The postal service is fitting gantry robots in its parcel depots to stack and unstack loaded crates.
We invite tenders for their long horizontal axis: a motorised linear axis module, delivered without its motor.

1. Quantity: 200 axes a year, at no more than 9,500 euros each.
2. Working stroke between the limit switches: at least 5.5 m. Overall length: at most 9 m.
3. Payload 200 kg at 3 m/s, 110 kg at 4 m/s and 50 kg at 5 m/s. Thrust 5,200 N.
4. If the control fails, the end stops alone must stop each of these loads from its top speed, with the motor still pushing at full thrust.
5. Our servo motor: pilot 130 mm, four M10 on a 165 mm circle, smooth shaft 32 x 58 mm. It gives 65 N m peak and 4,500 rpm, weighs 30 kg with its centre 150 mm from the flange, and has a rotor of 0.003 kg m².
6. The cross axis bolts to an upright face, square to the travel, with eight M8: two rows of four at 40 mm pitch, rows 150 mm apart. The pattern's centre lies 142 mm from the axis's centreline, on the motor's side.
7. The gantry's columns hold the axis by girder clamps, which grip a steel flange 10 to 15 mm thick.
8. Mass at most 650 kg, for the depots' cranes.
9. Indoors, 5 to 40 °C, with paper dust. Guide and drive must be covered over the whole stroke.
10. Life 15,000 hours at a mean speed of 1 m/s. Spares are tendered separately, so the wearing parts of guide and drive must be of sizes that several suppliers make.
11. Two limit signals and one home signal, 24 V DC, through one M12 plug. Switches must be changeable from outside.
12. The lot is meant for a machine-building shop that works mainly in aluminium. Its saw takes 6 m and its mill travels 1.6 m.

# The design

**What the loads come to**

The motor's rotor counts as moving mass. Through a 5:1 gearbox and a pulley of 57.3 mm pitch radius it adds 0.003 × (5 / 0.0573)² = 23 kg. With belt, wheels and carriage I estimate 58 kg on top of the payload.

The hardest stop is 50 kg at 5 m/s: ½ × 108 × 5² = 1,350 J. The motor pushes on through the buffer's 74 mm stroke and adds 5,200 × 0.074 = 385 J, which makes 1,735 J. The full 200 kg at 3 m/s comes to 1,546 J.

**Moving 200 kg along 5.5 m**

A ball screw is out. A 40 mm screw 6 m long whirls below 300 rpm, which is 0.2 m/s at 40 mm lead. A rack works, but the 30 kg motor then rides along, adds 375 J to a stop at 5 m/s and needs a cable chain. I choose a toothed belt with the motor standing still.

The belt is AT10, 75 mm wide, with steel cords. At 5.5 kN pretension its tight run carries 5.5 + 5.2 = 10.7 kN of a rated 12.7 kN. Each end lies with 20 teeth in a milled clamp, rated 11 kN. The clamp hooks over a lip on the carriage, so the pull does not shear the two screws that hold it down.

**Motor, gearbox and pulley**

The pulley has 36 teeth and moves the belt 360 mm a turn. Full thrust needs 5,200 × 0.0573 = 298 N m, and 5 m/s needs 833 rpm. At 5:1 the motor gives 60 N m plus losses at 4,170 rpm. At 4:1 it would need 75 N m, and at 7:1 5,800 rpm; both are beyond it.

The gearbox is a bought planetary unit of 300 N m peak, in line with the pulley shaft. A jaw coupling of size 38, 325 N m nominal, joins the two.

Two sealed 6208 bearings carry the shaft. Pretension puts 5.5 kN on each, so the life is (32.5 / 5.5)³ = 206 million turns, or 74,000 km. Two more sit in the idler. There the outer rings turn, so their seat must stay tight. An aluminium bore would grow about 0.0009 mm per kelvin more than the ring and lose its 0.03 mm of grip about 34 K above room temperature. The idler is therefore C45 steel.

**A beam the girder clamps can grip**

A hollow section has no flange for the clamps. Among rolled columns, the 152 x 152 x 30 has a flange of only 9.4 mm. The 203 x 203 x 46 would bring the axis to about 650 kg, with nothing to spare. The 152 x 152 x 37 has 11.5 mm and weighs 296 kg. Belt clamps, buffers, carriage, heads, braking room and a free beam end take 1.92 m of the length, so 5.5 m of stroke needs 7.4 m. I take an 8 m beam and give the rest to the stroke. The stockholder saws and drills it, as it is beyond the shop's saw.

**A guide without a long milled seat**

Two rails side by side need two parallel seats 7 m long. The shop's mill travels 1.6 m, and sending such work out would strain the price. I use one ball rail of size 35 inside a slotted aluminium extrusion, on a seat left as extruded. Eighteen wedges press the rail against one shoulder of the profile. Thirty-eight saddles, 200 mm apart, carry the body on the beam, each on shims that peel in steps of 0.05 mm.

The body is 7,560 mm long and the saw takes 6 m, so it comes in lengths of 5,880 and 1,680 mm. They meet on dowels over the middle of a saddle. The rail's own joint lies elsewhere, so a rail bridges the body's joint.

The runner blocks stand 280 mm apart. Thrust at the cross axis acts 205 mm above the belt, so each block takes 5,200 × 205 / 280 = 3.8 kN up or down. In a crash the 200 kg pushes with about 15 kN, 248 mm above the buffer. That puts 15 × 248 / 280 = 13 kN up or down on each block, and 15 × 142 / 280 = 8 kN sideways. Long blocks of this size stand about 80 kN.

**Keeping paper dust out**

Bellows fold to about a tenth of their length and would cost some 0.55 m at each end. A stainless strip, 68 x 0.15 mm, costs almost none. It lies on two magnetic strips over the body's slot. Acetal deflectors lift it 11 mm through the carriage, and a sliding bar in each end cap lays it down again. Felts wipe the body's top on all four sides of the carriage.

**Stopping with the motor still on**

Cellular polyurethane takes about 1.2 J/cm³, so 1,735 J would need nearly a metre of 45 mm bar. A hydraulic shock absorber, M45 and rated 2,000 J, is 246 mm long. It stands before the rail's end, under the belt clamp, and meets the clamp's keel. At 85 % efficiency the blow is 1,735 / 0.074 / 0.85 = 27.6 kN. A plate of 42CrMo4 behind each buffer carries it into the end housing.

**How the pieces are made at 200 a year**

Body, carriage, end housings and bracket are lengths of their own extrusions, so most of the shape comes from the die and the shop mills seats, steps and slots. Plates under 10 mm are laser-cut, shafts and pulleys turned, and the covers, coupling housing and motor adapter milled from the solid. The end caps are moulded, at 400 a year, in a tool without slides. The drive pulley is hobbed; a shop without an AT10 hob must buy one.

**Switches and leads**

Three magnetic switches clip into a groove in the body's side. Their leads run along it under clip-in covers, down the drive housing and into a distributor with one M12 plug. A magnet 300 mm long on the carriage keeps a limit switch tripped to the end of the buffer's stroke.

**Putting it together, and servicing it**

Saddles are levelled on the beam first, then the body with its rail is clamped down. The carriage slides on. The belt is threaded while both heads lie loose, and its ends are clamped in the open. Two screws at the idler set tension and tracking. The cover strip, caps and felts follow, then the gearbox, adapter and bracket. The runner blocks are greased through a plugged hole near each end of the body.

**Check against the brief**

1. Price: not yet costed. This must be done before the offer, against 9,500 euros. The rolled beam, the seat left as extruded and the bought gearbox serve it.
2. Stroke and length: met, 6,090 mm against 5,500 and 8,010 mm against 9,000.
3. Speed: met, 4,170 of 4,500 rpm. Payload: see 10. Thrust: missed as yet. The gearbox has under 1 % in hand, or 36 N, and friction takes more; the belt clamp has 3 %. Both must be changed as the second weak spot demands. The drive must limit the torque.
4. End stops: missed as yet. The buffers take the energy, 1,735 of 2,000 J, but such a stop overloads the drive line, which must be changed as the second weak spot demands. The plate, its seats and the changed drive line are then to be tested.
5. Motor: flange, shaft and speed are met. Torque is not shown: 60 of 65 N m leaves 8 % for losses, which must be measured; a smaller pulley would help. Whether the gearbox's housing carries the 30 kg overhang is to be tested.
6. Cross axis: the pattern is met. The bracket's joint is to be tested: a crash with 200 kg puts about 15 kN × 142 mm = 2.1 kN m of twist on its centring rings and screws.
7. Girder clamps: met, 11.5 mm within 10 to 15.
8. Mass: met, about 580 of 650 kg by estimate.
9. Covering: met over the whole stroke, as the strip spans all 7,560 mm of body. Dust tightness is to be tested. 5 to 40 °C: not shown. The body outgrows the steel cords, so pretension can rise 20 × 0.000011 × 3,180 = 0.7 kN, past the belt clamp's margin, or fall 0.5 kN and let the belt go slack. New clamps, pretension and torque limiter must allow for both.
10. Life: not shown. The shaft bearings reach 20,600 hours under pretension alone, and 15,000 hours if thrust raises their mean load to no more than 6.1 kN. With 200 kg always on, the guide falls short: 142 N m of roll a block loads its 34 mm rail like 142 / 0.017 = 8.4 kN, and 54,000 km allow about 6 kN. The load cycle must be worked out, for belt and gearbox too, and blocks added if it confirms this. Standard sizes: met.
11. Signals: met, three 24 V switches on one M12 plug, clipped in from outside.
12. Shop limits: met, longest sawn piece 5,880 mm. The holes along the body, and in the steel strips that take the rail's screws, are drilled in stages.

Weak spots, of which the first two must be cured before release and the rest stay open:
- The buffers cannot stop 200 kg from 5 m/s, so the controller must hold the top speed for each load. In case it fails, a safety-rated monitor in the buyer's servo drive, independent of the controller, must cut the motor's torque above 3 m/s, and may allow 4 or 5 m/s only on a safety-rated signal that the load is light enough. The offer and the manual make both a condition of use. They belong to the gantry's controls, not to this axis, and the buyer has still to agree to them.
- A stop with 50 kg from 5 m/s also slows the motor's rotor through the belt: 23 × (27.6 − 5.2) / 108 = 4.8 kN. With the thrust that is 10 kN at the pulley, or 570 N m. The gearbox is rated 300 N m peak and the coupling grips 470 N m. If the coupling holds, the belt takes about 15 kN with its pretension; if it slips, 470 / 0.0573 + 5,500 = 13,700 N. Both are past the belt's own 12.7 kN and its clamp's 11 kN. The heavier loads overload the gearbox too, with about 470 N m for 110 kg from 4 m/s and 400 N m for 200 kg from 3 m/s. The drive must be inspected after any such stop. The model that follows still needs a torque limiter that slips above full thrust's 298 N m but well below (12,700 − 5,500) × 0.0573 = 413 N m, where the belt with its pretension reaches its rating, a gearbox rated for the slipping torque, and belt clamps rated for its pull plus the pretension; the room and money this takes have to be worked out.
- The coupling needs short hubs, which must be named in the order.
- The tension screws' heads bear on 5 mm of cover over a 30 mm slot. Its bending under 5.5 kN a screw at rest, and about 8 kN at full thrust toward the idler, must be worked out, and the cover thickened if it fails.
- The payload hangs 142 mm off centre and twists an open beam with 2,000 × 0.142 = 284 N m. Column spacing must be worked out for this and settled with a load test.
- Straightness of travel depends on the extrusion and on the care taken with the shims. The buyer has still to say what the gantry needs.

design.py (build123d, millimetres) builds the pieces and their assembly, and ends with product, the parts list, where each made piece names the folder of its shop programs. Its other words: bodies: what moves as one, the first standing still; joins: how the copies of a body hold; joints: a tree, each at 0 in the pose drawn; stops: copies that meet at the end of a range; couples: gears, screws, belts and cables; followers: pushed along until they touch; cables: drawn only; order: each copy with the way it comes from, and how far; show: about six seconds of the product at work; bends: pressed aside as the other moves; part_of: the larger machine; in_place: wound, tied or threaded where it sits; carries: the load of its use; yearly: how many are made in a year; spec: the ratings, loads, sizes and flows of such a product; tools: tool points with their payload; unit: two parts of one bought reducer or screw; tolerances: datums, sizes and fits that matter, by piece. Part 1 of 3:

FILE: design.py
"""Belt-driven linear module, size 140, on an 8 m I-beam: ball rail, AT10 belt, steel cover strip, planetary gearbox, no motor."""
import math

from build123d import *


# ---- Screw threads: pitch, tap drill, clearance hole, cap head, counterbore, hexagon key
THREAD = {4: (0.7, 3.3, 4.5, 7, 8, 3), 5: (0.8, 4.2, 5.5, 8.5, 10, 4), 6: (1, 5, 6.6, 10, 11, 5), 8: (1.25, 6.8, 9, 13, 14, 6), 10: (1.5, 8.5, 11, 16, 18, 8)}
SUNK_HEAD = 2.24  # ISO 10642 head, in thread diameters
LEAD_IN = 0.5
SLIP = 0.03  # play of a spigot, taken off the shaft
K6, P7, SHRINK = 0.01, 0.03, 0.07  # oversize of a bearing journal, undersize of a turning bearing seat, oversize of the drive pulley's seat

# ---- Beam and feet; y runs from the drive end of the beam. The feet carry it in store; in service girder clamps hold its lower flange on a gantry's columns, behind a fence
FOOT_D, FOOT_H, FOOT_EDGE, FOOT_Y = 180, 60, 3, (100, 7450)
FOOT_STUD, FOOT_THREAD = (10, 10), 11.5
BEAM_L, BEAM_W, BEAM_H, FLANGE_T, WEB_T, ROOT_R = 8000, 154.4, 161.8, 11.5, 8, 7.6  # rolled column UC 152x152x37
BEAM_TOP = FOOT_H + BEAM_H
END_HOLE_BACK, LOWER_HOLE_X, LOWER_HOLE_D, UPPER_HOLE_X = (30, 70), 56, 11, 35

# ---- Saddles and body clamps
SADDLE_W, SADDLE_L, SADDLE_H = 132, 30, 33
SHIM_L, SHIM_T = 50, 2  # one under each end of a saddle, peeled in steps of 0.05 until its milled seat is level and in line
SADDLE_COUNT, SADDLE_PITCH, SADDLE_FIRST = 38, 200, 225
SADDLE_Y = [SADDLE_FIRST + i * SADDLE_PITCH for i in range(SADDLE_COUNT)]
SADDLE_SCREW_X, SADDLE_SINK = 32, 10
CLAMP_T, CLAMP_TOP = 12, 10
CLAMP_SCREW_Z, CLAMP_THREAD, CLAMP_HEEL, CLAMP_DRAW = 23, 16, 6, 1.5  # the screw takes 10 N m
BASE_Z = BEAM_TOP + SHIM_T + SADDLE_H  # underside of the module; its own heights count from here

# ---- Body
BODY_W, BODY_H, BODY_R, BODY_L, BODY_Y = 140, 138, 3, 7560, 145
SIDE, BODY_END, BODY_MIDDLE = BODY_W / 2, BODY_Y + BODY_L, BODY_Y + BODY_L / 2
SPLICE_Y = SADDLE_Y[29]  # two lengths of one extrusion, each under 6 m, meet on four dowels over the middle of a saddle
FIRST_L, EXTENSION_L = SPLICE_Y - BODY_Y, BODY_END - SPLICE_Y
LEDGE_Z, LEDGE_DEPTH, LEDGE_ANGLE, LEDGE_TOP = 3, 6, 30, 12
T_SLOT_Z, T_MOUTH, T_ROOM, T_LIP, T_DEPTH = (36, 86), 8.2, 16.5, 3, 10  # slot 8 for M8 sliding nuts
SWITCH_Z, SWITCH_MOUTH, SWITCH_ROOM, SWITCH_LIP, SWITCH_DEPTH = 116, 5.2, 7, 1.5, 8
SLOT_W, LIP_Z, INNER_X, UPPER_X, SHOULDER_Z, BED_Z = 54, 134, 55, 48, 101, 38
SEAT_X, SEAT_W, SEAT_T = 31, 5, 1.5  # grooves of the magnetic strips
RETURN_W, RETURN_Z = 82, (5, 16.5)  # channel of the returning belt
TIE_X, TIE_Z, TIE_THREAD, TIE_SINK = 55, (12, 114), 18, 9
TIES = [(s * TIE_X, z) for s in (-1, 1) for z in TIE_Z]
DOWEL_D, DOWEL_L, DOWEL_PORT, DOWEL_DRILL, DOWEL_DEPTH, DOWELS = 6, 20, 5, 5.8, 11, [(-57, 23), (57, 23)]
DOWEL_SLOT = 1  # in the housings the second dowel only clocks
SPLICE_HOLE = 6.3  # at the splice one dowel locates and the saddle levels; the other three have this hole in the extension, and only keep its walls in line
HEAD_SCREWS, HEAD_SCREW_L, HEAD_GRIP, HEAD_THREAD = [(-58, 128), (58, 128)], 150, 133, 20  # two M6 under each cover hold the housing while the cover is off
GREASE_D, GREASE_Y, GREASE_Z, GREASE_DEPTH, PLUG_GRIP = 10, 365, 70, 16, 0.4

# ---- Ball rail, size 35 (34 wide, M8 at 80)
RAIL_W, RAIL_H, RAIL_Z, RAIL_PITCH, RAIL_HOLES, RAIL_COUNT, RAIL_SINK = 34, 32, 36, 80, 44, 2, 11.5
RAIL_L = RAIL_PITCH * RAIL_HOLES
RAIL_Y = [BODY_MIDDLE + (i - RAIL_COUNT / 2) * RAIL_L for i in range(RAIL_COUNT)]
RAIL_HOLE_Y = [(i + 0.5) * RAIL_PITCH for i in range(RAIL_HOLES)]
DATUM_W, DATUM_Z = 6, 41  # wedges press both rails against this one shoulder, which runs unbroken past their joint
WEDGE_W, WEDGE_H, WEDGE_L, WEDGE_ANGLE, WEDGE_DRAW, WEDGE_SCREW_X, WEDGE_SINK, WEDGE_THREAD = 13, 8, 40, 15, 2, 5.5, 4.5, 8
WEDGE_FIRST, WEDGES_A_RAIL = 40, 9
WEDGE_Y = [start + WEDGE_FIRST + i * (RAIL_L - 2 * WEDGE_FIRST) / (WEDGES_A_RAIL - 1) for start in RAIL_Y for i in range(WEDGES_A_RAIL)]
WEDGE_FLOOR = DATUM_Z - WEDGE_H - WEDGE_DRAW
NUT_W, NUT_T, NUT_TOP, NUT_FLOOR, NUT_MOUTH, NUT_GAP, NUT_HOLES, NUT_COUNT = 20, 8, 31, 20, 10, 2, 30, 3
NUT_L = RAIL_PITCH * NUT_HOLES
NUT_Y = [RAIL_Y[0] + i * NUT_L for i in range(NUT_COUNT)]  # one strip bridges the rails' joint, and one the body's
BLOCK_W, BLOCK_H, BLOCK_L, BLOCK_STEEL, BLOCK_WAIST, BLOCK_FLANGE, BLOCK_Y = 100, 48, 139, 106, 68, 12, 140
BLOCK_HOLES = [(s * 41, t * 31) for s in (-1, 1) for t in (-1, 1)]
NIPPLE_AT = (BLOCK_WAIST / 2, (BLOCK_L + BLOCK_STEEL) / 4, GREASE_Z - RAIL_Z)  # one a block; it passes the plugged hole at its end of the body

# ---- Belt AT10 x 75 and its wheels
BELT_PITCH, BELT_W, BELT_BACK, TOOTH_H, TOOTH_TIP, TOOTH_ANGLE, CORD_DEPTH = 10, 75, 2, 2.5, 5, 25, 0.9
TEETH, PULLEY_W, PULLEY_BORE, GROOVE_DEPTH, GROOVE_FLOOR = 36, 77, 42, 2.6, 5.3
PULLEY_R = TEETH * BELT_PITCH / (2 * math.pi) - CORD_DEPTH
GUIDE_T, GUIDE_BORE, GUIDE_PCD, GUIDE_THREAD = 3.42, 64, 88, 8
AXIS_Z, PULLEY_Y, CENTRES = 67, 75, 7725
IDLER_Y = PULLEY_Y + CENTRES
TIP_Z = AXIS_Z + PULLEY_R - TOOTH_H  # tooth tips of the upper run
TOOTHED_RUN = 1400  # beyond this the runs are drawn to the teeth's envelope
THRUST, PRETENSION, BELT_STIFFNESS = 5200, 5500, 3180000  # newtons; the tight run carries up to 10.7 kN of the belt's 12.7, and the other never goes slack

# ---- Carriage
CARRIAGE_Y, CARRIAGE_L, TABLE_L, TABLE_W, TABLE_Z = 995, 480, 370, 120, 170
PASSING = 2  # room between the carriage and the body, for the scatter of both extrusions
SOLE_Z, SOLE_X, SOLE_TOP, EDGE_H, BLOCK_THREAD = RAIL_Z + BLOCK_H, INNER_X - PASSING, 98, 3, 16
BOX_X, ROOF_Z, TUNNEL_W, TUNNEL_Z, CELL_Z = UPPER_X - PASSING, LIP_Z - PASSING, 77, (110, 126), (89, 101)
NECK_X, NECK_WEB, DECK_Z, CHANNEL_W, CHANNEL_Z = SLOT_W / 2 - PASSING, 6, BODY_H + PASSING, 72, (145, 154)
STEP_L, STEP_Z = 25, 149  # the caps stand on this step
STEP_END = TABLE_L / 2 + STEP_L
TABLE_X, TABLE_PITCH, TABLE_THREAD, RING_D, RING_H, RING_SEAT = 45, 85, 22, 16, 7, 3.6
TABLE_HOLES = [(s * TABLE_X, i * TABLE_PITCH) for s in (-1, 1) for i in range(-2, 3)]
TABLE_MIDDLE_HOLES = [(0, -TABLE_PITCH), (0, 0)]  # under the bracket
WIPER_T, WIPER_TOP, WIPER_SCREW_Z, WIPER_SCREW_Y, WIPER_THREAD = 4, 160, 150, (-125, -42, 42, 125), 8
FELT_T, FELT_PRESS, FELT_HOLE = 2, 0.3, 6.5  # a felt lip behind each wiper is pushed down on the body before the screws are tightened
CHEEK_X = TABLE_W / 2 - WIPER_T - FELT_T
RIM_Z = DECK_Z  # underside of the caps, sliding bars and wipers; only their felts touch the body
MAGNET_L, MAGNET_W, MAGNET_T, MAGNET_Z, MAGNET_PLAY = 300, 10, 3, 114, 0.4  # it keeps a limit switch open to the end of the buffer's stroke
CAP_L, CAP_H, CAP_WALL, CAP_R, CAP_EDGE, CAP_ROOT, CAP_DRAFT, CAP_SHUT = 105, 26, 3, 8, 4, 0.8, 1, 3
CAP_SCREW_X, CAP_SCREW_Y, CAP_WELL, CAP_GAP, CAP_PANEL = 46, 13, 9.5, 0.8, (68, 0.8)
PAD_W, PAD_T, PAD_PRESS, PAD_PLAY = 10, 10, 1.5, 0.2  # a U of felt in each cap wipes the body, and presses the strip onto its magnets
CAP_RIB_T, CAP_RIB_INSET, CAP_RIB_R = 1.5, 5, 4  # a rib along its middle backs the felt
PAD_TOP = BODY_H - PAD_PRESS + PAD_T - RIM_Z
BAR_L, BAR_T, BAR_H, BAR_R, BAR_Y, BAR_SCREW_X, BAR_PILOT, BAR_WELL = 66, 14, 19, 2, 75, 22, (2.3, 9), 7
DEFLECTOR_W, DEFLECTOR_L, DEFLECTOR_T, DEFLECTOR_FLAT, DEFLECTOR_NOSE, DEFLECTOR_HOLE, DEFLECTOR_SINK = 60, 42, 4, 20, 1.5, (10, 10), 0.5

# ---- Belt clamps
GRIP_RIBS, RIB_ROOT, RIB_H = 20, 4.9, 2.4  # 20 teeth of this belt are rated 11 kN
GRIP_W, GRIP_L, GRIP_Z, KEEL_W, KEEL_L, KEEL_Z = 2 * BOX_X, GRIP_RIBS * BELT_PITCH, 106, 36, 75, 71  # beyond its keel the clamp passes over the buffer
GRIP_PLATE_T, GRIP_SQUEEZE, GRIP_SCREW_X, GRIP_SCREW_PITCH = 6.35, 0.2, 41, 40  # 1/4 inch plate; ten M5 at 2 N m press it on the belt's back with 20 kN
GRIP_PLATE_Z = TIP_Z + TOOTH_H + BELT_BACK - GRIP_SQUEEZE
GRIP_SCREWS = [(s * GRIP_SCREW_X, (i + 0.5) * GRIP_SCREW_PITCH) for s in (-1, 1) for i in range(GRIP_L // GRIP_SCREW_PITCH)]
HOOK_W, HOOK_H, HOOK_PLAY, HOOK_RELIEF, TONGUE_L = 10, 2, 0.1, 0.3, CARRIAGE_L / 2 - STEP_END - 0.5  # the clamp's tongue hooks over a lip on the carriage's end, which takes the pull
ANCHOR_X, ANCHOR_Y, ANCHOR_SINK = 14, -18, 0.4  # two M8 hold it down, and are reached through the body's slot
BELT_CUT = -3  # where the belt ends, from the carriage's end
BELT_L = BELT_PITCH * round((2 * CENTRES + TEETH * BELT_PITCH - CARRIAGE_L - 2 * BELT_CUT) / (1 + PRETENSION / BELT_STIFFNESS) / BELT_PITCH)

# ---- Cover strip
STRIP_W, STRIP_T = 68, 0.15
STRIP_TOP, STRIP_DOWN = TABLE_L / 2 + DEFLECTOR_FLAT, TABLE_L / 2 + BAR_Y + 14  # where it leaves the deflector and, past the sliding bar, meets the body
STRIP_LIFT = CHANNEL_Z[0] + DEFLECTOR_T - BODY_H
PLATE_W, PLATE_L, PLATE_T, PLATE_R, PLATE_BACK = 92, 120, 7.94, 4, 70  # 5/16 inch plate; its middle lies PLATE_BACK from the housing's outer end
PLATE_HOLES = [(s * 39.5, t * 45) for s in (-1, 1) for t in (-1, 1)]

# ---- Bracket; its y runs from the front edge
BRACKET_W, BRACKET_D, BRACKET_H, BRACKET_TOE, BRACKET_WEB, BRACKET_ANGLE = 290, 128, 250, 22, 30, 30
BRACKET_BASE, BRACKET_WALL, BRACKET_APEX, BRACKET_SHELF = 10, 8, 184, (108, 114)
TROUGH_W, TROUGH_WALL, TROUGH_GROOVE_Z, TROUGH_GROOVE = 20, 10, 69, (8, 4)  # the front screws lie at the bottom of a trough along the slope
SLOPE_GROOVE_Z, SLOPE_GROOVE = 165, (3, 1)
BRACKET_ROW, BRACKET_ACCESS = 25, 17.5  # six M10 at 42 N m go in straight from above, the rear ones through holes in the top edge
BRACKET_X, BRACKET_Y = SIDE - BRACKET_W, CARRIAGE_Y - TABLE_PITCH - BRACKET_ROW
BRACKET_FEET = [(s * TABLE_X - BRACKET_X, BRACKET_ROW + i * TABLE_PITCH) for s in (-1, 1) for i in (0, 1)]  # on centring rings
BRACKET_MIDDLE_FEET = [(-BRACKET_X, BRACKET_ROW + i * TABLE_PITCH) for i in (0, 1)]
FACE_X, FACE_Z, FACE_ACCESS = [18 + 40 * i for i in range(4)], (84, 234), 17.5
FACE_SINGLES, BACK_GROOVES, BACK_GROOVE = [(12, 178, 6.6), (45, 178, 9)], (30, 130, 195), (6, 2)

# ---- End housings and covers
DRIVE_L, IDLER_L, COVER_T, COVER_EDGE, COVER_PILOT = 140, 160, 15, 1.5, 2
ROOM_W, ROOM_H, ROOM_R = 88, 122, 3
BUFFER_D, BUFFER_L, BUFFER_TUBE, BUFFER_STROKE, BUFFER_Z = 45, 246, 145, 74, 81  # a hydraulic safety shock absorber M45 for 2000 J stands before each end of the rail
BUFFER_NOSE, BUFFER_ROD, BUFFER_GUIDE = 35, 14, 50
BUFFER_FLANGE, BUFFER_PILOT, BUFFER_PLAY = (76, 57, 16), (12, 3), 0.4
BUFFER_HOLES = [(s * 30, t * 20.5) for s in (-1, 1) for t in (-1, 1)]
STOP_W, STOP_TOP_W, STOP_T, STOP_R, STOP_Z, STOP_SCREW_X, STOP_THREAD = 118, 72, 9.53, 7, 72, 51, 13  # 3/8 inch plate
STOP_LEVELS = (-30, 8, 43)  # its foot, shoulders and top, from its screws
LEAD_BACK = 9  # the switch slot goes on down the drive housing's side, this far from the joint, under a clip-in cover
NOTCH_W, PANEL_H, PANEL_RECESS, PANEL_T, PANEL_GAP, PANEL_THREAD = 16, 84, 86, 4.76, 0.4, 8  # 3/16 inch plate
PANEL_HOLES = [(s * 65, t * 32) for s in (-1, 1) for t in (-1, 1)]

# ---- Drive shaft on two 6208 bearings
DRIVE_BEARING, BEARING_X = (40, 80, 18), 45
COLLAR_D, STUB_D, SHAFT_L, RELIEF = 50, 30, 168, (2, 0.3)
SPACER_L = BEARING_X - PULLEY_W / 2
SHAFT_SEAT, SHAFT_COLLAR, SHAFT_JOURNAL = SIDE - PULLEY_W / 2 + 1, SIDE + PULLEY_W / 2, SIDE + BEARING_X  # steps, from the free end
SHAFT_STUB = SHAFT_JOURNAL + DRIVE_BEARING[2] + 2
CLIP_T, CLIP_GROOVE, CLIP_FACE = 1.75, (37.5, 1.85), SIDE - BEARING_X - DRIVE_BEARING[2]  # DIN 471, 40 x 1.75
PULLEY_KEY, KEY_CLEAR = (12, 8, 63, 5), 0.3  # DIN 6885 A: width, height, length, depth in the shaft
SPIGOT_D, SPIGOT_L, SPIGOT_BORE = DRIVE_BEARING[1] - SLIP, CLIP_FACE - 0.15, 72
BOSS_D, BOSS_T, LID_T, LID_PILOT, LID_EDGE, BOSS_PCD, BOSS_THREAD = 115, 16, 4, 3, 1, 96, 13

# ---- Coupling housing, gearbox (size 120: pilot 80, 4 x M10 on 100, shaft 25) and motor adapter
MOUNT_W, MOUNT_H, MOUNT_T, MOUNT_R, MOUNT_L, MOUNT_SINK, MOUNT_THREAD = 140, 132, 30, 4, 87, 8.5, 16
MOUNT_HOLES = [(s * 33, t * 58) for s in (-1, 1) for t in (-1, 1)]
HUB_D, HUB_L, JAW_L, JAW_BORE, HUB_SLIT = 80, 31, 22, 38, 2  # jaw coupling size 38, for 325 N m nominal and 650 peak
HUB_FLANGE, HUB_CONE, CONE_ANGLE, HUB_DRAW, HUB_PCD, HUB_SINK = 12, 38, 3, 2, 52, 6.5  # four M6 at 16 N m draw a ring up each hub's slit cone; it grips 470 N m on the 25 shaft
HUB_X = SHAFT_L - SIDE  # where the first hub's jaws begin
BEARING_SHIM, BEARING_SHIM_PLAY = (70, 90, 2), 0.2  # DIN 988; the housing's spigot goes round the coupling, and holds the bearing through this ring
MOUNT_BORE, MOUNT_LAND, MOUNT_SEAT = HUB_D + 4, 3.5, (BEARING_SHIM[1], CLIP_FACE + LEAD_IN)  # room for the coupling, the land for the gearbox's pilot, and the spigot's seat in the drive housing
MOUNT_SPIGOT_D, MOUNT_SPIGOT_L = MOUNT_SEAT[0] - SLIP, SPIGOT_L - BEARING_SHIM[2]
GEAR_D, GEAR_FLANGE, GEAR_L, GEAR_PILOT, GEAR_PCD, GEAR_SINK = 115, 33, 96, (80, 4), 100, 21
GEAR_SEAM = 22
GEAR_SHAFT, GEAR_SHOULDER, GEAR_RECESS = (25, 55), 5, 4.5
SUN_D, PLANET_D, GEAR_Z, PIN_D, GEAR_BEARING = 24, 36, (44, 68), 12, (35, 62, 14)  # the gears are drawn as their pitch circles, module 1
RATIO = 2 * (SUN_D + PLANET_D) / SUN_D
GEAR_X = SIDE + MOUNT_L
ADAPTER_W, ADAPTER_L, ADAPTER_CORNER, ADAPTER_BORE, ADAPTER_SINK = 140, 77, 6, 68, 40
MOTOR_PILOT, MOTOR_PCD, MOTOR_THREAD, MOTOR_SHAFT, ADAPTER_DISH = (130, 5), 165, 20, 32, (118, 12)  # flange 165 to IEC 60072
INPUT_HUB, INPUT_SCREW, PLUG_Z, PLUG_SEAT, KEY_HOLE = (60, 66), (6, 22.5), 50, 6, 7.5  # the clamp screw's seat and offset, and the way to it

# ---- Idler on two 6208 bearings; it is of steel, so that its seat stays tight on their turning outer rings when warm
IDLER_BEARING, IDLER_W, RIM_D, RIM_T, RIM_EDGE, IDLER_GAP, IDLER_GROOVE = (40, 80, 18), 83, 118, 3, 1, 33, (83.5, 2.65)  # DIN 472, 80 x 2.5
AXLE_L, AXLE_COLLAR, AXLE_FLATS, AXLE_SHOULDER, AXLE_EDGE = 129, 48, 30, 43.5, 1
AXLE_SLOT_L, AXLE_SLOT_R, AXLE_PLAY = 112, 9, 0.2
TENSION_L, TENSION_SINK, LOCK_L = 90, 10, 6  # two screws set tension and tracking, from 25 short of the idler's place to 13 beyond; a set screw locks each head
TAKE_UP_H, TAKE_UP_DEPTH = 72, 9  # room for the idler's rims in the cover

# ---- Travel, switches and their distributor
# Top speed: 5 m/s with up to 50 kg, 4 m/s with 110 kg, 3 m/s with the full 200 kg. A buffer alone stops each, with the full thrust still on.
OVERHANG = BUFFER_L + KEEL_L + CARRIAGE_L / 2
FREE_TRAVEL = (BODY_Y + OVERHANG - CARRIAGE_Y, BODY_END - OVERHANG - CARRIAGE_Y)
TRAVEL = (FREE_TRAVEL[0] - BUFFER_STROKE, FREE_TRAVEL[1] + BUFFER_STROKE)
BRAKING = 174  # from a limit switch to its buffer
TRIP = OVERHANG + BRAKING - MAGNET_L / 2
SWITCH_L, SWITCH_Y = 30, (BODY_Y + TRIP, BODY_Y + TRIP + 100, BODY_END - TRIP)  # limit, home, limit
SLOT_COVERS = [(SWITCH_Y[1] + SWITCH_L, SWITCH_Y[2] - 2 * SWITCH_L), (BODY_Y, SWITCH_Y[0] - 2 * SWITCH_L)]
BOX_AT, BOX_SIZE, BOX_EAR, BOX_EAR_T = (36, 148), (32, 80, 20), 47, 3
SOCKET_PITCH, SOCKET_DEPTH, OUTLET_Y = 16, 6, 26  # three M8 sockets and the M12 plug face outward
SOCKET_Y = [BODY_Y - LEAD_BACK + i * SOCKET_PITCH for i in (0, -1, 1)]
PLUG_D, PLUG_L, PLUG_BEND, PLUG_RISE = 10, 18, 13, 10  # angled M8 plugs

DOWN, UP, LEFT, RIGHT, FORE, AFT = (0, 0, -1), (0, 0, 1), (-1, 0, 0), (1, 0, 0), (0, -1, 0), (0, 1, 0)
STANDING, HANGING = (Align.CENTER, Align.CENTER, Align.MIN), (Align.CENTER, Align.CENTER, Align.MAX)
SIDES = (-1, 1)


def tan(degrees):
    return math.tan(math.radians(degrees))


def around(diameter, count=4, first=45):
    """Points on a bolt circle."""
    turns = [math.radians(first + 360 * i / count) for i in range(count)]
    return [(diameter / 2 * math.cos(t), diameter / 2 * math.sin(t)) for t in turns]


def both_sides(half):
    """A symmetric outline from its right half; a corner is (x, z) or (x, z, radius)."""
    return half + [(-p[0], *p[1:]) for p in reversed(half)]


def oblong(x0, x1, z0, z1, radius):
    return [(x0, z0, radius), (x1, z0, radius), (x1, z1, radius), (x0, z1, radius)]


def section(outline, voids=(), ports=()):
    """A sketch from an outline with rounded corners, less its chambers and round ports (x, z, diameter)."""
    with BuildSketch() as sketch:
        for corners, mode in [(outline, Mode.ADD), *((void, Mode.SUBTRACT) for void in voids)]:
            with BuildLine():
                FilletPolyline(*[p[:2] for p in corners], radius=[p[2] if len(p) > 2 else 0 for p in corners], close=True)
            make_face(mode=mode)
        for x, z, d in ports:
            with Locations((x, z)):
                Circle(d / 2, mode=Mode.SUBTRACT)
    return sketch.sketch


def half_section(contour):
    """The sketch of a round piece, from (diameter, z) corners, to revolve about z."""
    with BuildSketch(Plane.XZ) as sketch:
        with BuildLine():
            Polyline(*[(d / 2, z) for d, z in contour], close=True)
        make_face()
    return sketch.sketch


def facing(point, way):
    """A place whose -z points along way: the mouth of a hole, or the seat of a screw's head."""
    return Plane(point, z_dir=-Vector(way)).location


def holes(points, way, steps):
    """Cuts a hole of (diameter, depth) steps at each point."""
    cutter = Solid.revolve(half_section([(0, 0), *((d, -depth) for d, depth in steps), *([(0, -steps[-1][1])] if steps[-1][0] else [])]).face(), 360, Axis.Z)
    with Locations(*[facing(p, way) for p in points]):
        add(cutter, mode=Mode.SUBTRACT)


def plain(d, depth):
    return [(d, 0), (d, depth)]


def pointed(d, depth):
    return [(d, depth), (0, depth + d / 2 / tan(59))]


def clearance(size, depth):
    return plain(THREAD[size][2], depth)


def counterbored(size, sink, depth):
    return [*plain(THREAD[size][4], sink), (THREAD[size][2], sink), (THREAD[size][2], depth)]


def countersunk(size, depth, sink=0.0):
    mouth = SUNK_HEAD * size + 2 * sink
    return [(mouth, 0), (THREAD[size][2], (mouth - THREAD[size][2]) / 2), (THREAD[size][2], depth)]


def drilled_depth(size, thread):
    return math.ceil(thread + 3 * THREAD[size][0])


def tapped(size, thread):
    return [*plain(size, thread), (THREAD[size][1], thread), *pointed(THREAD[size][1], drilled_depth(size, thread))]


def bored(d, depth):
    return [(d + 2 * LEAD_IN, 0), (d, LEAD_IN), (d, depth)]


def keyway(key, plane):
    """The round-ended outline of a key and its keyway."""
    with BuildSketch(plane) as sketch:
        SlotOverall(key[2], key[0])
    return sketch.sketch


# ================================================================ Beam


BOX_HOLES = [(BOX_AT[0], BOX_AT[1] + s * BOX_EAR) for s in SIDES]
BEAM_THREADS = [(8, [*((s * SADDLE_SCREW_X, y) for y in SADDLE_Y for s in SIDES), *((s * UPPER_HOLE_X, BEAM_L - back) for s in SIDES for back in END_HOLE_BACK)]), (5, BOX_HOLES)]
FLAT = (Align.CENTER, Align.MIN, Align.MIN)


def make_beam():
    """The stockholder delivers it sawn, straightened, drilled and painted."""
    half = [(BEAM_W / 2, 0), (BEAM_W / 2, FLANGE_T), (WEB_T / 2, FLANGE_T, ROOT_R), (WEB_T / 2, BEAM_H - FLANGE_T, ROOT_R), (BEAM_W / 2, BEAM_H - FLANGE_T), (BEAM_W / 2, BEAM_H)]
    with BuildPart() as beam:
        extrude(Plane.XZ * section(both_sides(half)), BEAM_L, dir=AFT)
        for size, points in BEAM_THREADS:
            holes([(x, y, BEAM_H) for x, y in points], DOWN, plain(size, FLANGE_T))
        holes([(s * LOWER_HOLE_X, BEAM_L - back, 0) for s in SIDES for back in END_HOLE_BACK], UP, plain(LOWER_HOLE_D, FLANGE_T))
        holes([(0, y, 0) for y in FOOT_Y], UP, tapped(FOOT_STUD[0], FOOT_THREAD))
    return beam.part


def make_saddle_shim():
    """From the saddle's end; its slot slides round the screw."""
    with BuildPart() as shim:
        with BuildSketch():
            Rectangle(SHIM_L, SADDLE_L, align=(Align.MAX, Align.CENTER))
            with Locations((-SHIM_L, 0)):
                SlotCenterToCenter(2 * (SHIM_L - SADDLE_W / 2 + SADDLE_SCREW_X), THREAD[8][2], mode=Mode.SUBTRACT)
        extrude(amount=SHIM_T)
    return shim.part


def make_saddle():
    with BuildPart() as saddle:
        Box(SADDLE_W, SADDLE_L, SADDLE_H, align=STANDING)
        holes([(s * SADDLE_SCREW_X, 0, SADDLE_H) for s in SIDES], DOWN, counterbored(8, SADDLE_SINK, SADDLE_H))
        for s in SIDES:
            holes([(s * SADDLE_W / 2, 0, CLAMP_SCREW_Z)], (-s, 0, 0), tapped(8, CLAMP_THREAD))
    return saddle.part


def ledge(x):
    """Height of the body's sloping clamp ledge."""
    return LEDGE_Z + (SIDE - x) * tan(LEDGE_ANGLE)


def clamp_outline():
    """From the saddle's end face and underside: heel below, nose on the ledge above, and a gap between that the screw draws on."""
    heel, throat = SADDLE_W / 2, SIDE + 1.3
    return [(0, 1, 0.5), (CLAMP_T, 1, 1), (CLAMP_T, SADDLE_H + CLAMP_TOP, 2), (0, SADDLE_H + CLAMP_TOP, 1), (0, SADDLE_H + ledge(heel), 0.5),
            (throat - heel, SADDLE_H + ledge(throat)), (throat - heel, SADDLE_H - 1, 0.5), (CLAMP_DRAW, SADDLE_H - 1, 0.5), (CLAMP_DRAW, CLAMP_HEEL), (0, CLAMP_HEEL, 0.5)]


def make_body_clamp():
    with BuildPart() as clamp:
        extrude(Plane.XZ * section(clamp_outline()), SADDLE_L / 2, both=True)
        holes([(CLAMP_T, 0, CLAMP_SCREW_Z)], LEFT, countersunk(8, CLAMP_T))
    return clamp.part


# ================================================================ Body and guide


def t_slot(z):
    lip, floor, mouth, room = SIDE - T_LIP, SIDE - T_DEPTH, T_MOUTH / 2, T_ROOM / 2
    lower = [(SIDE, -mouth, 0.5), (lip, -mouth), (lip, -room), (lip - 4, -room), (floor, -room + 3)]
    return [(p[0], z + p[1], *p[2:]) for p in lower] + [(p[0], z - p[1], *p[2:]) for p in reversed(lower)]


def switch_slot():
    lip, floor, mouth, room = SIDE - SWITCH_LIP, SIDE - SWITCH_DEPTH, SWITCH_MOUTH / 2, SWITCH_ROOM / 2
    lower = [(SIDE, -mouth), (lip, -mouth), (lip, -room), (floor, -room)]
    return [(x, SWITCH_Z + z) for x, z in lower] + [(x, SWITCH_Z - z) for x, z in reversed(lower)]


def wedge_face(z):
    """How far the wedges' sloping face lies from the rail."""
    return WEDGE_W - (DATUM_Z - z) * tan(WEDGE_ANGLE)


def body_profile():
    root, rail, nut = SIDE - LEDGE_DEPTH, RAIL_W / 2, NUT_W / 2 + 0.3
    outside = [(SIDE, 0, 0.5), (SIDE, LEDGE_Z), (root, ledge(root)), (root, LEDGE_TOP), (SIDE, LEDGE_TOP), *t_slot(T_SLOT_Z[0]), *t_slot(T_SLOT_Z[1]), *switch_slot(), (SIDE, BODY_H, BODY_R)]
    lip = [(SEAT_X + SEAT_W / 2, BODY_H), (SEAT_X + SEAT_W / 2, BODY_H - SEAT_T), (SEAT_X - SEAT_W / 2, BODY_H - SEAT_T), (SEAT_X - SEAT_W / 2, BODY_H), (SLOT_W / 2, BODY_H), (SLOT_W / 2, LIP_Z)]
    inside = [(UPPER_X, LIP_Z), (UPPER_X, SHOULDER_Z + 4), (INNER_X, SHOULDER_Z), (INNER_X, BED_Z, 6)]
    ridge = lambda x: [(x + DATUM_W + DATUM_Z - BED_Z, BED_Z), (x + DATUM_W, DATUM_Z), (x, DATUM_Z)]
    datum = [*ridge(rail), (rail, RAIL_Z)]
    groove = [*ridge(rail + WEDGE_W), (rail + wedge_face(WEDGE_FLOOR), WEDGE_FLOOR), (rail - 0.5, WEDGE_FLOOR), (rail - 0.5, RAIL_Z)]
    bed = [(NUT_MOUTH / 2, RAIL_Z), (NUT_MOUTH / 2, NUT_TOP), (nut, NUT_TOP), (nut, NUT_FLOOR)]
    right, left = [outside + lip + inside + beside + bed for beside in (datum, groove)]
    chambers = [oblong(16, 50, 21, 32, 2), oblong(-50, -34, 21, 32, 2), *(oblong(s * 59, s * 66, 49, 64, 2) for s in SIDES)]
    ports = [(x, z, THREAD[8][1]) for x, z in TIES] + [(x, z, DOWEL_PORT) for x, z in DOWELS + HEAD_SCREWS]
    return right + both_sides(left)[len(left):], [oblong(-RETURN_W / 2, RETURN_W / 2, *RETURN_Z, 2), *chambers], ports


def wedge_holes(start, length):
    return [(-RAIL_W / 2 - WEDGE_SCREW_X, y - start, WEDGE_FLOOR) for y in WEDGE_Y if start < y < start + length]


def body_length(start, length, way, splice_hole):
    """A length of the body. Its housing is at the low end if way is 1, and at the high end if it is -1."""
    head, splice = (0, length)[::way]
    with BuildPart() as body:
        extrude(Plane.XZ * section(*body_profile()), length, dir=AFT)
        for points, size, depth in ((TIES, 8, TIE_THREAD), (HEAD_SCREWS, 6, HEAD_THREAD), (DOWELS, DOWEL_D, DOWEL_DEPTH)):
            holes([(x, head, z) for x, z in points], (0, way, 0), plain(size, depth))
        for points, size in ((DOWELS[:1], DOWEL_D), (DOWELS[1:] + HEAD_SCREWS, splice_hole)):
            holes([(x, splice, z) for x, z in points], (0, -way, 0), plain(size, DOWEL_DEPTH))
        holes([(-way * SIDE, head + way * GREASE_Y, GREASE_Z)], (way, 0, 0), plain(GREASE_D, GREASE_DEPTH))
        holes(wedge_holes(start, length), DOWN, tapped(4, WEDGE_THREAD))
    return body.part


def make_body():
    return body_length(BODY_Y, FIRST_L, 1, DOWEL_D)


def make_body_extension():
    return body_length(SPLICE_Y, EXTENSION_L, -1, SPLICE_HOLE)


WEDGE_OUTLINE = [(0, 0), (0, WEDGE_H), (-WEDGE_W, WEDGE_H), (-wedge_face(DATUM_Z - WEDGE_H), 0)]


def make_rail_wedge():
    """x = 0 is its face on the rail."""
    with BuildPart() as wedge:
        extrude(Plane.XZ * section(WEDGE_OUTLINE), WEDGE_L / 2, both=True)
        holes([(-WEDGE_SCREW_X, 0, WEDGE_H)], DOWN, counterbored(4, WEDGE_SINK, WEDGE_H))
    return wedge.part


def make_nut_strip():
    with BuildPart() as strip:
        with Locations((0, NUT_GAP / 2, 0)):
            Box(NUT_W, NUT_L - NUT_GAP, NUT_T, align=FLAT)
        holes([(0, y, NUT_T) for y in RAIL_HOLE_Y[:NUT_HOLES]], DOWN, plain(8, NUT_T))
    return strip.part


def rail_outline(play=0.0):
    x = RAIL_W / 2 + play
    return both_sides([(x - 1, 0), (x, 1), (x, 9), (x - 5, 14), (x - 5, 20), (x, 25), (x, RAIL_H - 3 + play), (x - 3, RAIL_H + play)])


def make_guide_rail():
    with BuildPart() as rail:
        extrude(Plane.XZ * section(rail_outline()), RAIL_L, dir=AFT)
        holes([(0, y, RAIL_H) for y in RAIL_HOLE_Y], DOWN, counterbored(8, RAIL_SINK, RAIL_H))
    return rail.part


def make_runner_block():
    with BuildPart() as block:
        with Locations((0, 0, BLOCK_H)):
            Box(BLOCK_W, BLOCK_STEEL, BLOCK_FLANGE, align=HANGING)
        with Locations((0, 0, 7)):
            Box(BLOCK_WAIST, BLOCK_L, BLOCK_H - 8, align=STANDING)
        extrude(Plane.XZ * section(rail_outline(0.02)), BLOCK_L, both=True, mode=Mode.SUBTRACT)
        holes([(x, y, BLOCK_H) for x, y in BLOCK_HOLES], DOWN, clearance(8, BLOCK_FLANGE))
        holes([NIPPLE_AT], LEFT, plain(6, 8))
    return block.part


# ================================================================ Carriage


def carriage_profile(stock=0.0):
    """The extrusion has stock on its sole and its table, which are milled."""
    half = [(SOLE_X, SOLE_TOP), (BOX_X, SOLE_TOP + 4), (BOX_X, ROOF_Z, 1), (NECK_X, ROOF_Z), (NECK_X, DECK_Z), (CHEEK_X, DECK_Z), (CHEEK_X, WIPER_TOP), (TABLE_W / 2, WIPER_TOP), (TABLE_W / 2, TABLE_Z + stock)]
    sole = [(-SOLE_X, SOLE_Z - stock), (BLOCK_W / 2 - stock, SOLE_Z - stock), (BLOCK_W / 2 - stock, SOLE_Z - EDGE_H), (SOLE_X, SOLE_Z - EDGE_H)]  # with the blocks' reference edge
    low, high, wall = MAGNET_Z - (MAGNET_W + MAGNET_PLAY) / 2, MAGNET_Z + (MAGNET_W + MAGNET_PLAY) / 2, TUNNEL_W / 2 - MAGNET_T
    groove = [(BOX_X, low), (BOX_X - MAGNET_T, low), (BOX_X - MAGNET_T, high), (BOX_X, high)]
    tunnel = both_sides([(wall, TUNNEL_Z[0], 2), (wall, high - MAGNET_T), (TUNNEL_W / 2, high), (TUNNEL_W / 2, TUNNEL_Z[1], 0.5)])
    voids = [tunnel, oblong(NECK_WEB - NECK_X, NECK_X - NECK_WEB, ROOF_Z, DECK_Z, 2), oblong(-CHANNEL_W / 2, CHANNEL_W / 2, *CHANNEL_Z, 1),
             oblong(-7, 7, *CELL_Z, 2), *(oblong(s * 21, s * 33, *CELL_Z, 2) for s in SIDES), *(oblong(s * 10, s * 33, 158, 165, 2) for s in SIDES)]
    outline = both_sides(half)
    return outline[:2] + groove + outline[2:] + sole, voids


BLOCK_SCREWS = [(x, s * BLOCK_Y + y) for s in SIDES for x, y in BLOCK_HOLES]
CAP_SCREWS = [(s * CAP_SCREW_X, t * (TABLE_L / 2 + CAP_SCREW_Y)) for s in SIDES for t in SIDES]
DEFLECTOR_SCREWS = [(s * DEFLECTOR_HOLE[0], t * (TABLE_L / 2 + DEFLECTOR_HOLE[1])) for s in SIDES for t in SIDES]


ANCHOR_SCREWS = [(s * ANCHOR_X, t * (CARRIAGE_L / 2 + ANCHOR_Y)) for t in SIDES for s in SIDES]


def make_carriage():
    with BuildPart() as carriage:
        extrude(Plane.XZ * section(*carriage_profile()), CARRIAGE_L / 2, both=True)
        for begins, ends, level in ((TABLE_L / 2, STEP_END, STEP_Z), (STEP_END, CARRIAGE_L / 2 - HOOK_W, GRIP_Z), (CARRIAGE_L / 2 - HOOK_W, CARRIAGE_L / 2, GRIP_Z + HOOK_H)):
            with Locations(*[(0, s * (begins + ends) / 2, level) for s in SIDES]):
                Box(TABLE_W, ends - begins, TABLE_Z, align=STANDING, mode=Mode.SUBTRACT)
        holes([(x, y, TABLE_Z) for x, y in TABLE_HOLES], DOWN, tapped(10, TABLE_THREAD))
        holes([(x, y, TABLE_Z) for x, y in TABLE_HOLES], DOWN, plain(RING_D, RING_SEAT))
        holes([(x, y, TABLE_Z) for x, y in TABLE_MIDDLE_HOLES], DOWN, plain(10, TABLE_Z - CHANNEL_Z[1]))
        holes([(x, y, SOLE_Z) for x, y in BLOCK_SCREWS], UP, tapped(8, BLOCK_THREAD))
        holes([(x, y, GRIP_Z) for x, y in ANCHOR_SCREWS], DOWN, plain(8, GRIP_Z - SOLE_Z))
        holes([(x, y, STEP_Z) for x, y in CAP_SCREWS], DOWN, plain(5, STEP_Z - DECK_Z))
        holes([(x, y, CHANNEL_Z[0]) for x, y in DEFLECTOR_SCREWS], DOWN, plain(4, CHANNEL_Z[0] - DECK_Z))
        for s in SIDES:
            holes([(s * CHEEK_X, y, WIPER_SCREW_Z) for y in WIPER_SCREW_Y], (-s, 0, 0), tapped(4, WIPER_THREAD))
    return carriage.part


RIB_Y = [(i + 0.5) * BELT_PITCH for i in range(GRIP_RIBS)]
ANCHOR_HOLES = [(s * ANCHOR_X, ANCHOR_Y, TIP_Z) for s in SIDES]


def belt_clamp_profile(stock=0.0):
    """The extrusion has stock on the ribs' crests."""
    return both_sides([(KEEL_W / 2, KEEL_Z, 2), (KEEL_W / 2, GRIP_Z, 3), (GRIP_W / 2, GRIP_Z, 0.5), (GRIP_W / 2, TIP_Z + RIB_H + stock)])


def make_belt_clamp():
    """y = 0 is the carriage's end. The belt's teeth lie between its ribs; its keel meets the buffer, and passes the blow on to the carriage."""
    crest, top = RIB_ROOT / 2 - RIB_H * tan(TOOTH_ANGLE), TIP_Z + RIB_H
    ribs = [p for y in RIB_Y for p in ((y - RIB_ROOT / 2, TIP_Z), (y - crest, top), (y + crest, top), (y + RIB_ROOT / 2, TIP_Z))]
    hook = [(0, KEEL_Z), (0, GRIP_Z + HOOK_H + HOOK_RELIEF), (-HOOK_W - HOOK_PLAY, GRIP_Z + HOOK_H + HOOK_RELIEF), (-HOOK_W - HOOK_PLAY, GRIP_Z), (-TONGUE_L, GRIP_Z)]
    with BuildPart() as clamp:
        extrude(Plane.XZ.offset(TONGUE_L) * section(belt_clamp_profile()), TONGUE_L + GRIP_L, dir=AFT)
        extrude(Plane.YZ * section([*hook, (-TONGUE_L, TIP_Z), *ribs, (GRIP_L, TIP_Z), (GRIP_L, GRIP_Z), (KEEL_L, GRIP_Z), (KEEL_L, KEEL_Z)]), GRIP_W, both=True, mode=Mode.INTERSECT)
        holes([(x, y, GRIP_Z) for x, y in GRIP_SCREWS], UP, clearance(5, top - GRIP_Z))
        holes(ANCHOR_HOLES, DOWN, countersunk(8, TIP_Z - GRIP_Z, ANCHOR_SINK))
    return clamp.part


GRIP_PLATE_OUTLINE = oblong(-GRIP_W / 2, GRIP_W / 2, -GRIP_L / 2, GRIP_L / 2, 3)
GRIP_PLATE_HOLES = [(x, y - GRIP_L / 2, GRIP_PLATE_T) for x, y in GRIP_SCREWS]


def make_belt_plate():
    with BuildPart() as plate:
        extrude(section(GRIP_PLATE_OUTLINE), GRIP_PLATE_T, dir=UP)
        holes(GRIP_PLATE_HOLES, DOWN, plain(5, GRIP_PLATE_T))
    return plate.part


def cap_block(wall):
    """The cap's outside, or with a wall the room in it."""
    with BuildPart() as block:
        with BuildSketch():
            RectangleRounded(TABLE_W - 2 * wall, 2 * (CAP_L - wall), CAP_R - wall)
        extrude(amount=CAP_H - wall, taper=CAP_DRAFT)
        fillet(block.edges().group_by(Axis.Z)[-1], CAP_EDGE - wall)
        half, depth = CAP_PANEL[0] / 2 + wall / 2, CAP_PANEL[1]
        extrude(Plane.XZ * section(both_sides([(half - depth, CAP_H - wall - depth), (half + 1, CAP_H - wall + 1)])), CAP_L, both=True, mode=Mode.SUBTRACT)  # the sunk panel over the strip
        split(bisect_by=Plane.XZ.offset(-CAP_GAP).rotated((-CAP_SHUT, 0, 0)), keep=Keep.BOTTOM)
    return block.part


CAP_POSTS = [([(s * CAP_SCREW_X, CAP_SCREW_Y, CAP_H) for s in SIDES], CAP_WELL, THREAD[5][2], CAP_H + RIM_Z - STEP_Z),
             ([(s * BAR_SCREW_X, BAR_Y, CAP_H) for s in SIDES], BAR_WELL, 3.2, CAP_H - BAR_H)]  # places, well, hole, depth


def cap_well(well, hole, depth):
    sink = depth - CAP_WALL
    return [(well + 2 * sink * tan(CAP_DRAFT), 0), (well, sink), (hole + 0.1, sink), (hole, depth)]


def cap_room():
    """The room in the cap, less the rib along its sides and nose."""
    block, height = cap_block(CAP_WALL), CAP_H - CAP_WALL - PAD_TOP
    with BuildPart() as rib:
        for z, way, inset, mode in ((PAD_TOP + height, DOWN, 0, Mode.ADD), (PAD_TOP, UP, CAP_RIB_T, Mode.SUBTRACT)):
            with BuildSketch(Plane((0, 0, z), x_dir=RIGHT, z_dir=way)):
                RectangleRounded(TABLE_W - 2 * (CAP_WALL + CAP_RIB_INSET + inset), 2 * (CAP_L - CAP_WALL - CAP_RIB_INSET - inset), CAP_RIB_R - inset)
            extrude(amount=height, taper=CAP_DRAFT / 2, mode=mode)
        split(bisect_by=Plane.XZ.offset(-STEP_L - CAP_GAP).rotated((CAP_DRAFT, 0, 0)), keep=Keep.BOTTOM)
    with BuildPart() as room:
        add(block)
        add(rib.part, mode=Mode.SUBTRACT)
    return room.part


def make_carriage_cap():
    outside, room = cap_block(0), cap_room()
    with BuildPart() as cap:
        add(outside)
        add(room, mode=Mode.SUBTRACT)
        for places, well, hole, depth in CAP_POSTS:
            with Locations(*[(x, y, z - 1) for x, y, z in places]):
                Cone(well / 2 + 1.8, well / 2 + 1.8 + depth * tan(CAP_DRAFT), depth - 1, align=HANGING)
            holes(places, DOWN, cap_well(well, hole, depth))
        ceilings = (CAP_H - CAP_WALL, CAP_H - CAP_WALL - CAP_PANEL[1])
        fillet([edge for edge in cap.edges().filter_by(GeomType.CIRCLE) if edge.is_closed and edge.radius > CAP_WELL / 2 and any(math.isclose(edge.center().Z, z) for z in ceilings)], CAP_ROOT)
    return cap.part


PAD_X, PAD_Y = TABLE_W / 2 - CAP_WALL - PAD_PLAY, (STEP_L + PAD_PLAY, CAP_L - CAP_WALL - PAD_PLAY)
PAD_OUTLINE = both_sides([(PAD_X - PAD_W, PAD_Y[1] - PAD_W, 3), (PAD_X - PAD_W, PAD_Y[0]), (PAD_X, PAD_Y[0]), (PAD_X, PAD_Y[1], CAP_R - CAP_WALL)])


def make_cap_felt():
    with BuildPart() as felt:
        extrude(section(PAD_OUTLINE), PAD_T, dir=UP)
    return felt.part


def make_sliding_bar():
    with BuildPart() as bar:
        extrude(Plane.YZ * section(oblong(-BAR_T / 2, BAR_T / 2, 0, BAR_H, BAR_R)), BAR_L / 2, both=True)
        holes([(s * BAR_SCREW_X, 0, BAR_H) for s in SIDES], DOWN, [(BAR_PILOT[0], 0), *pointed(*BAR_PILOT)])
    return bar.part


DEFLECTOR_OUTLINE = [(0, 0), (DEFLECTOR_L, 0), (DEFLECTOR_L, DEFLECTOR_NOSE), (DEFLECTOR_FLAT, DEFLECTOR_T), (0, DEFLECTOR_T)]
DEFLECTOR_HOLES = [(s * DEFLECTOR_HOLE[0], DEFLECTOR_HOLE[1], DEFLECTOR_T) for s in SIDES]

def make_strip_deflector():
    with BuildPart() as deflector:
        extrude(Plane.YZ * section(DEFLECTOR_OUTLINE), DEFLECTOR_W / 2, both=True)
        holes(DEFLECTOR_HOLES, DOWN, countersunk(4, DEFLECTOR_T, DEFLECTOR_SINK))
    return deflector.part


WIPER_L, WIPER_H = TABLE_L - 2, WIPER_TOP - RIM_Z - 0.5  # acetal grows more than the carriage
WIPER_HOLES = [(WIPER_T, y, WIPER_SCREW_Z - RIM_Z) for y in WIPER_SCREW_Y]


def make_side_wiper():
    with BuildPart() as wiper:
        Box(WIPER_T, WIPER_L, WIPER_H, align=(Align.MIN, Align.CENTER, Align.MIN))
        holes(WIPER_HOLES, LEFT, countersunk(4, WIPER_T))
    return wiper.part


FELT_Z = BODY_H - FELT_PRESS
FELT_OUTLINE = oblong(-STEP_END, STEP_END, FELT_Z - WIPER_SCREW_Z, RIM_Z + WIPER_H - WIPER_SCREW_Z, 1)
FELT_HOLES = [(y, 0, FELT_HOLE) for y in WIPER_SCREW_Y]


def make_side_felt():
    with BuildPart() as felt:
        extrude(section(FELT_OUTLINE, ports=FELT_HOLES), FELT_T, dir=UP)
    return felt.part


def slope(y):
    """Height of the bracket's sloping face."""
    return BRACKET_TOE + y / tan(BRACKET_ANGLE)


def behind_toe(z):
    """How far behind the toe the sloping face lies."""
    return (z - BRACKET_TOE) * tan(BRACKET_ANGLE)


def bracket_profile():
    web, back, under = BRACKET_D - BRACKET_WEB, BRACKET_D - BRACKET_WALL, 14
    front, rear = BRACKET_ROW - TROUGH_W / 2, BRACKET_ROW + TROUGH_W / 2
    groove = lambda y, z, width, depth: [(y, z - width / 2), (y + depth, z - width / 2), (y + depth, z + width / 2), (y, z + width / 2)]
    grooves = [p for z in BACK_GROOVES for p in groove(BRACKET_D, z, BACK_GROOVE[0], -BACK_GROOVE[1])]
    vee = [(behind_toe(SLOPE_GROOVE_Z + dz) + dy, SLOPE_GROOVE_Z + dz) for dy, dz in ((0, SLOPE_GROOVE[0] / 2), (SLOPE_GROOVE[1], 0), (0, -SLOPE_GROOVE[0] / 2))]
    trough = [(rear, slope(rear)), *groove(rear, TROUGH_GROOVE_Z, *TROUGH_GROOVE)[::-1], (rear, BRACKET_BASE, 1.5), (front, BRACKET_BASE, 1.5), (front, slope(front), 0.5)]
    outline = [(0, 0, 1), (BRACKET_D, 0, 1), *grooves, (BRACKET_D, BRACKET_H, 2), (web, BRACKET_H, 2), (web, slope(web), 5), *vee, *trough, (0, BRACKET_TOE, 2)]
    level = lambda z: [(back, z, 3), (behind_toe(z + under), z, 3)]
    hollow = [(rear + TROUGH_WALL, BRACKET_BASE, 3), (back, BRACKET_BASE, 0.5), *level(BRACKET_SHELF[0]), (rear + TROUGH_WALL, slope(rear + TROUGH_WALL) - under, 3)]
    return outline, [hollow, [*level(BRACKET_SHELF[1])[::-1], *level(BRACKET_APEX)], oblong(web + 6, back, BRACKET_APEX + 8, FACE_Z[1] - 12, 2)]


BRACKET_SCREWS = BRACKET_FEET + BRACKET_MIDDLE_FEET
ACCESS_HOLES, ACCESS_DEPTH = [(x, y, BRACKET_H) for x, y in BRACKET_SCREWS if y > BRACKET_ROW], BRACKET_H - BRACKET_SHELF[0] + 4


def make_bracket():
    with BuildPart() as bracket:
        extrude(Plane.YZ * section(*bracket_profile()), BRACKET_W, dir=RIGHT)
        holes([(x, BRACKET_D, z) for x in FACE_X for z in FACE_Z], FORE, clearance(8, BRACKET_WEB))
        holes([(x, 0, FACE_Z[0]) for x in FACE_X], AFT, plain(FACE_ACCESS, BRACKET_D / 2))
        for x, z, d in FACE_SINGLES:
            holes([(x, BRACKET_D, z)], FORE, plain(d, BRACKET_D))
        holes([(x, y, 0) for x, y in BRACKET_SCREWS], UP, clearance(10, BRACKET_BASE))
        holes([(x, y, 0) for x, y in BRACKET_FEET], UP, plain(RING_D, RING_SEAT))
        holes(ACCESS_HOLES, DOWN, plain(BRACKET_ACCESS, ACCESS_DEPTH))
    return bracket.part


# ================================================================ End housings: y = 0 is the face on the body, and they reach toward -y


HOUSING_OUTLINE = oblong(-SIDE, SIDE, 0, BODY_H, BODY_R)


def stop_outline(play=0.0, z=0.0):
    foot, shoulder, top = [z + level for level in STOP_LEVELS]
    return both_sides([(STOP_W / 2 + play, foot - play, STOP_R), (STOP_W / 2 + play, shoulder + play / 2, STOP_R), (STOP_TOP_W / 2 + play / 2, top + play, STOP_R)])


STOP_POCKET = stop_outline(0.4, STOP_Z)
BORE_Y = PULLEY_Y - BODY_Y


def housing_profile(stock=0.0):
    """The extrusion has stock on its sides, which are milled."""
    edge = BODY_R + 1
    pad = [(SIDE, edge), (SIDE + stock, edge + stock), (SIDE + stock, BODY_H - edge - stock), (SIDE, BODY_H - edge)] if stock else []
    return both_sides([(SIDE, 0, BODY_R), *pad, (SIDE, BODY_H, BODY_R)]), [oblong(-ROOM_W / 2, ROOM_W / 2, AXIS_Z - ROOM_H / 2, AXIS_Z + ROOM_H / 2, ROOM_R)], [(x, z, THREAD[size][2]) for size, points in ((8, TIES), (6, HEAD_SCREWS)) for x, z in points]


def plate_screws(length):
    return [(x, PLATE_BACK - length + y, BODY_H) for x, y in PLATE_HOLES]


def housing_blank(length):
    """What both housings share: the profile, dowel holes, the seats of their own screws and of the buffer plate, and the strip clamp's threads."""
    with BuildPart() as housing:
        extrude(Plane.XZ * section(*housing_profile()), length, dir=FORE)
        holes([(x, 0, z) for x, z in DOWELS], FORE, [(DOWEL_D, 0), (DOWEL_D, DOWEL_DEPTH), (DOWEL_DRILL, DOWEL_DEPTH), *pointed(DOWEL_DRILL, DOWEL_DEPTH + 2)])
        with BuildSketch(Plane.XZ):
            with Locations(DOWELS[1]):
                SlotCenterToCenter(DOWEL_SLOT, DOWEL_D)
        extrude(amount=DOWEL_DEPTH, mode=Mode.SUBTRACT)
        holes([(x, -length, z) for x, z in HEAD_SCREWS], AFT, plain(THREAD[6][4], length - HEAD_GRIP))
        extrude(Plane.XZ * section(STOP_POCKET), STOP_T, dir=FORE, mode=Mode.SUBTRACT)
        holes([(s * STOP_SCREW_X, -STOP_T, STOP_Z) for s in SIDES], FORE, tapped(5, STOP_THREAD))
        holes(plate_screws(length), DOWN, plain(5, BODY_H - AXIS_Z - ROOM_H / 2 + ROOM_R))
    return housing.part


def make_drive_housing():
    blank = housing_blank(DRIVE_L)
    with BuildPart() as housing:
        add(blank)
        holes([(-SIDE, BORE_Y, AXIS_Z)], RIGHT, bored(*MOUNT_SEAT))
        for x, way in ((MOUNT_SEAT[1] - SIDE, RIGHT), (SIDE, LEFT)):
            holes([(x, BORE_Y, AXIS_Z)], way, bored(DRIVE_BEARING[1], SIDE))
        holes([(-SIDE, BORE_Y + y, AXIS_Z + z) for z, y in MOUNT_HOLES], RIGHT, tapped(8, MOUNT_THREAD))
        holes([(SIDE, BORE_Y + y, AXIS_Z + z) for z, y in around(BOSS_PCD)], LEFT, tapped(6, BOSS_THREAD))
        for width, top, bottom in ((SWITCH_MOUTH, 0, SWITCH_DEPTH), (SWITCH_ROOM, SWITCH_LIP, SWITCH_DEPTH)):
            with BuildSketch(Plane.YZ.offset(SIDE - top)):
                with Locations((-LEAD_BACK, 0)):
                    SlotCenterToCenter(2 * SWITCH_Z, width, rotation=90)
                with Locations((0, SWITCH_Z)):
                    SlotCenterToCenter(2 * LEAD_BACK, width)
            extrude(amount=top - bottom, mode=Mode.SUBTRACT)
    return housing.part


def make_idler_housing():
    blank = housing_blank(IDLER_L)
    with BuildPart() as housing:
        add(blank)
        with BuildSketch(Plane.YZ):
            with Locations((-IDLER_L, AXIS_Z)):
                RectangleRounded(2 * AXLE_SLOT_L, AXLE_FLATS + AXLE_PLAY, AXLE_SLOT_R)
        extrude(amount=SIDE, both=True, mode=Mode.SUBTRACT)
        for s in SIDES:
            with Locations((s * SIDE, -IDLER_L / 2, AXIS_Z)):
                Box(2 * PANEL_T, IDLER_L, PANEL_RECESS, mode=Mode.SUBTRACT)
            holes([(s * (SIDE - PANEL_T), y - IDLER_L / 2, AXIS_Z + z) for y, z in PANEL_HOLES], (-s, 0, 0), tapped(4, PANEL_THREAD))
    return housing.part


COVER_BOSS = oblong(0.3 - ROOM_W / 2, ROOM_W / 2 - 0.3, AXIS_Z - ROOM_H / 2 + 0.3, AXIS_Z + ROOM_H / 2 - 0.3, ROOM_R)


def make_drive_cover():
    with BuildPart() as cover:
        extrude(Plane.XZ * section(HOUSING_OUTLINE), COVER_T, dir=FORE)
        chamfer(cover.edges().group_by(Axis.Y)[0], COVER_EDGE)
        extrude(Plane.XZ * section(COVER_BOSS), COVER_PILOT, dir=AFT)
        holes([(x, -COVER_T, z) for x, z in TIES], AFT, counterbored(8, TIE_SINK, COVER_T))
    return cover.part


TAKE_UP = oblong(-ROOM_W / 2, ROOM_W / 2, AXIS_Z - TAKE_UP_H / 2, AXIS_Z + TAKE_UP_H / 2, STOP_R)
LOCK_Y = TENSION_SINK / 2 - COVER_T


def make_idler_cover():
    blank = make_drive_cover()
    with BuildPart() as cover:
        add(blank)
        with BuildSketch(Plane.XZ.offset(COVER_T)):
            with Locations(*[(math.copysign(SIDE, x), z) for x, z in TIES]):
                SlotCenterToCenter(2 * (SIDE - TIE_X), NOTCH_W)
        extrude(amount=-TIE_SINK, mode=Mode.SUBTRACT)
        holes([(s * TIE_X, -COVER_T, AXIS_Z) for s in SIDES], AFT, counterbored(10, TENSION_SINK, COVER_T))
        extrude(Plane.XZ.offset(TAKE_UP_DEPTH) * section(TAKE_UP), TAKE_UP_DEPTH + COVER_PILOT, dir=AFT, mode=Mode.SUBTRACT)
        for s in SIDES:
            holes([(s * SIDE, LOCK_Y, AXIS_Z)], (-s, 0, 0), plain(5, SIDE - TIE_X))
    return cover.part


PANEL_OUTLINE = oblong(PANEL_GAP - IDLER_L / 2, IDLER_L / 2 - PANEL_GAP, -PANEL_H / 2, PANEL_H / 2, 3)
PLATE_OUTLINE = oblong(-PLATE_W / 2, PLATE_W / 2, -PLATE_L / 2, PLATE_L / 2, PLATE_R)
STOP_OUTLINE = stop_outline()
BUFFER_SEAT = (0, BUFFER_Z - STOP_Z, STOP_T)
BUFFER_THREADS = [(x, BUFFER_SEAT[1] + y, STOP_T) for x, y in BUFFER_HOLES]
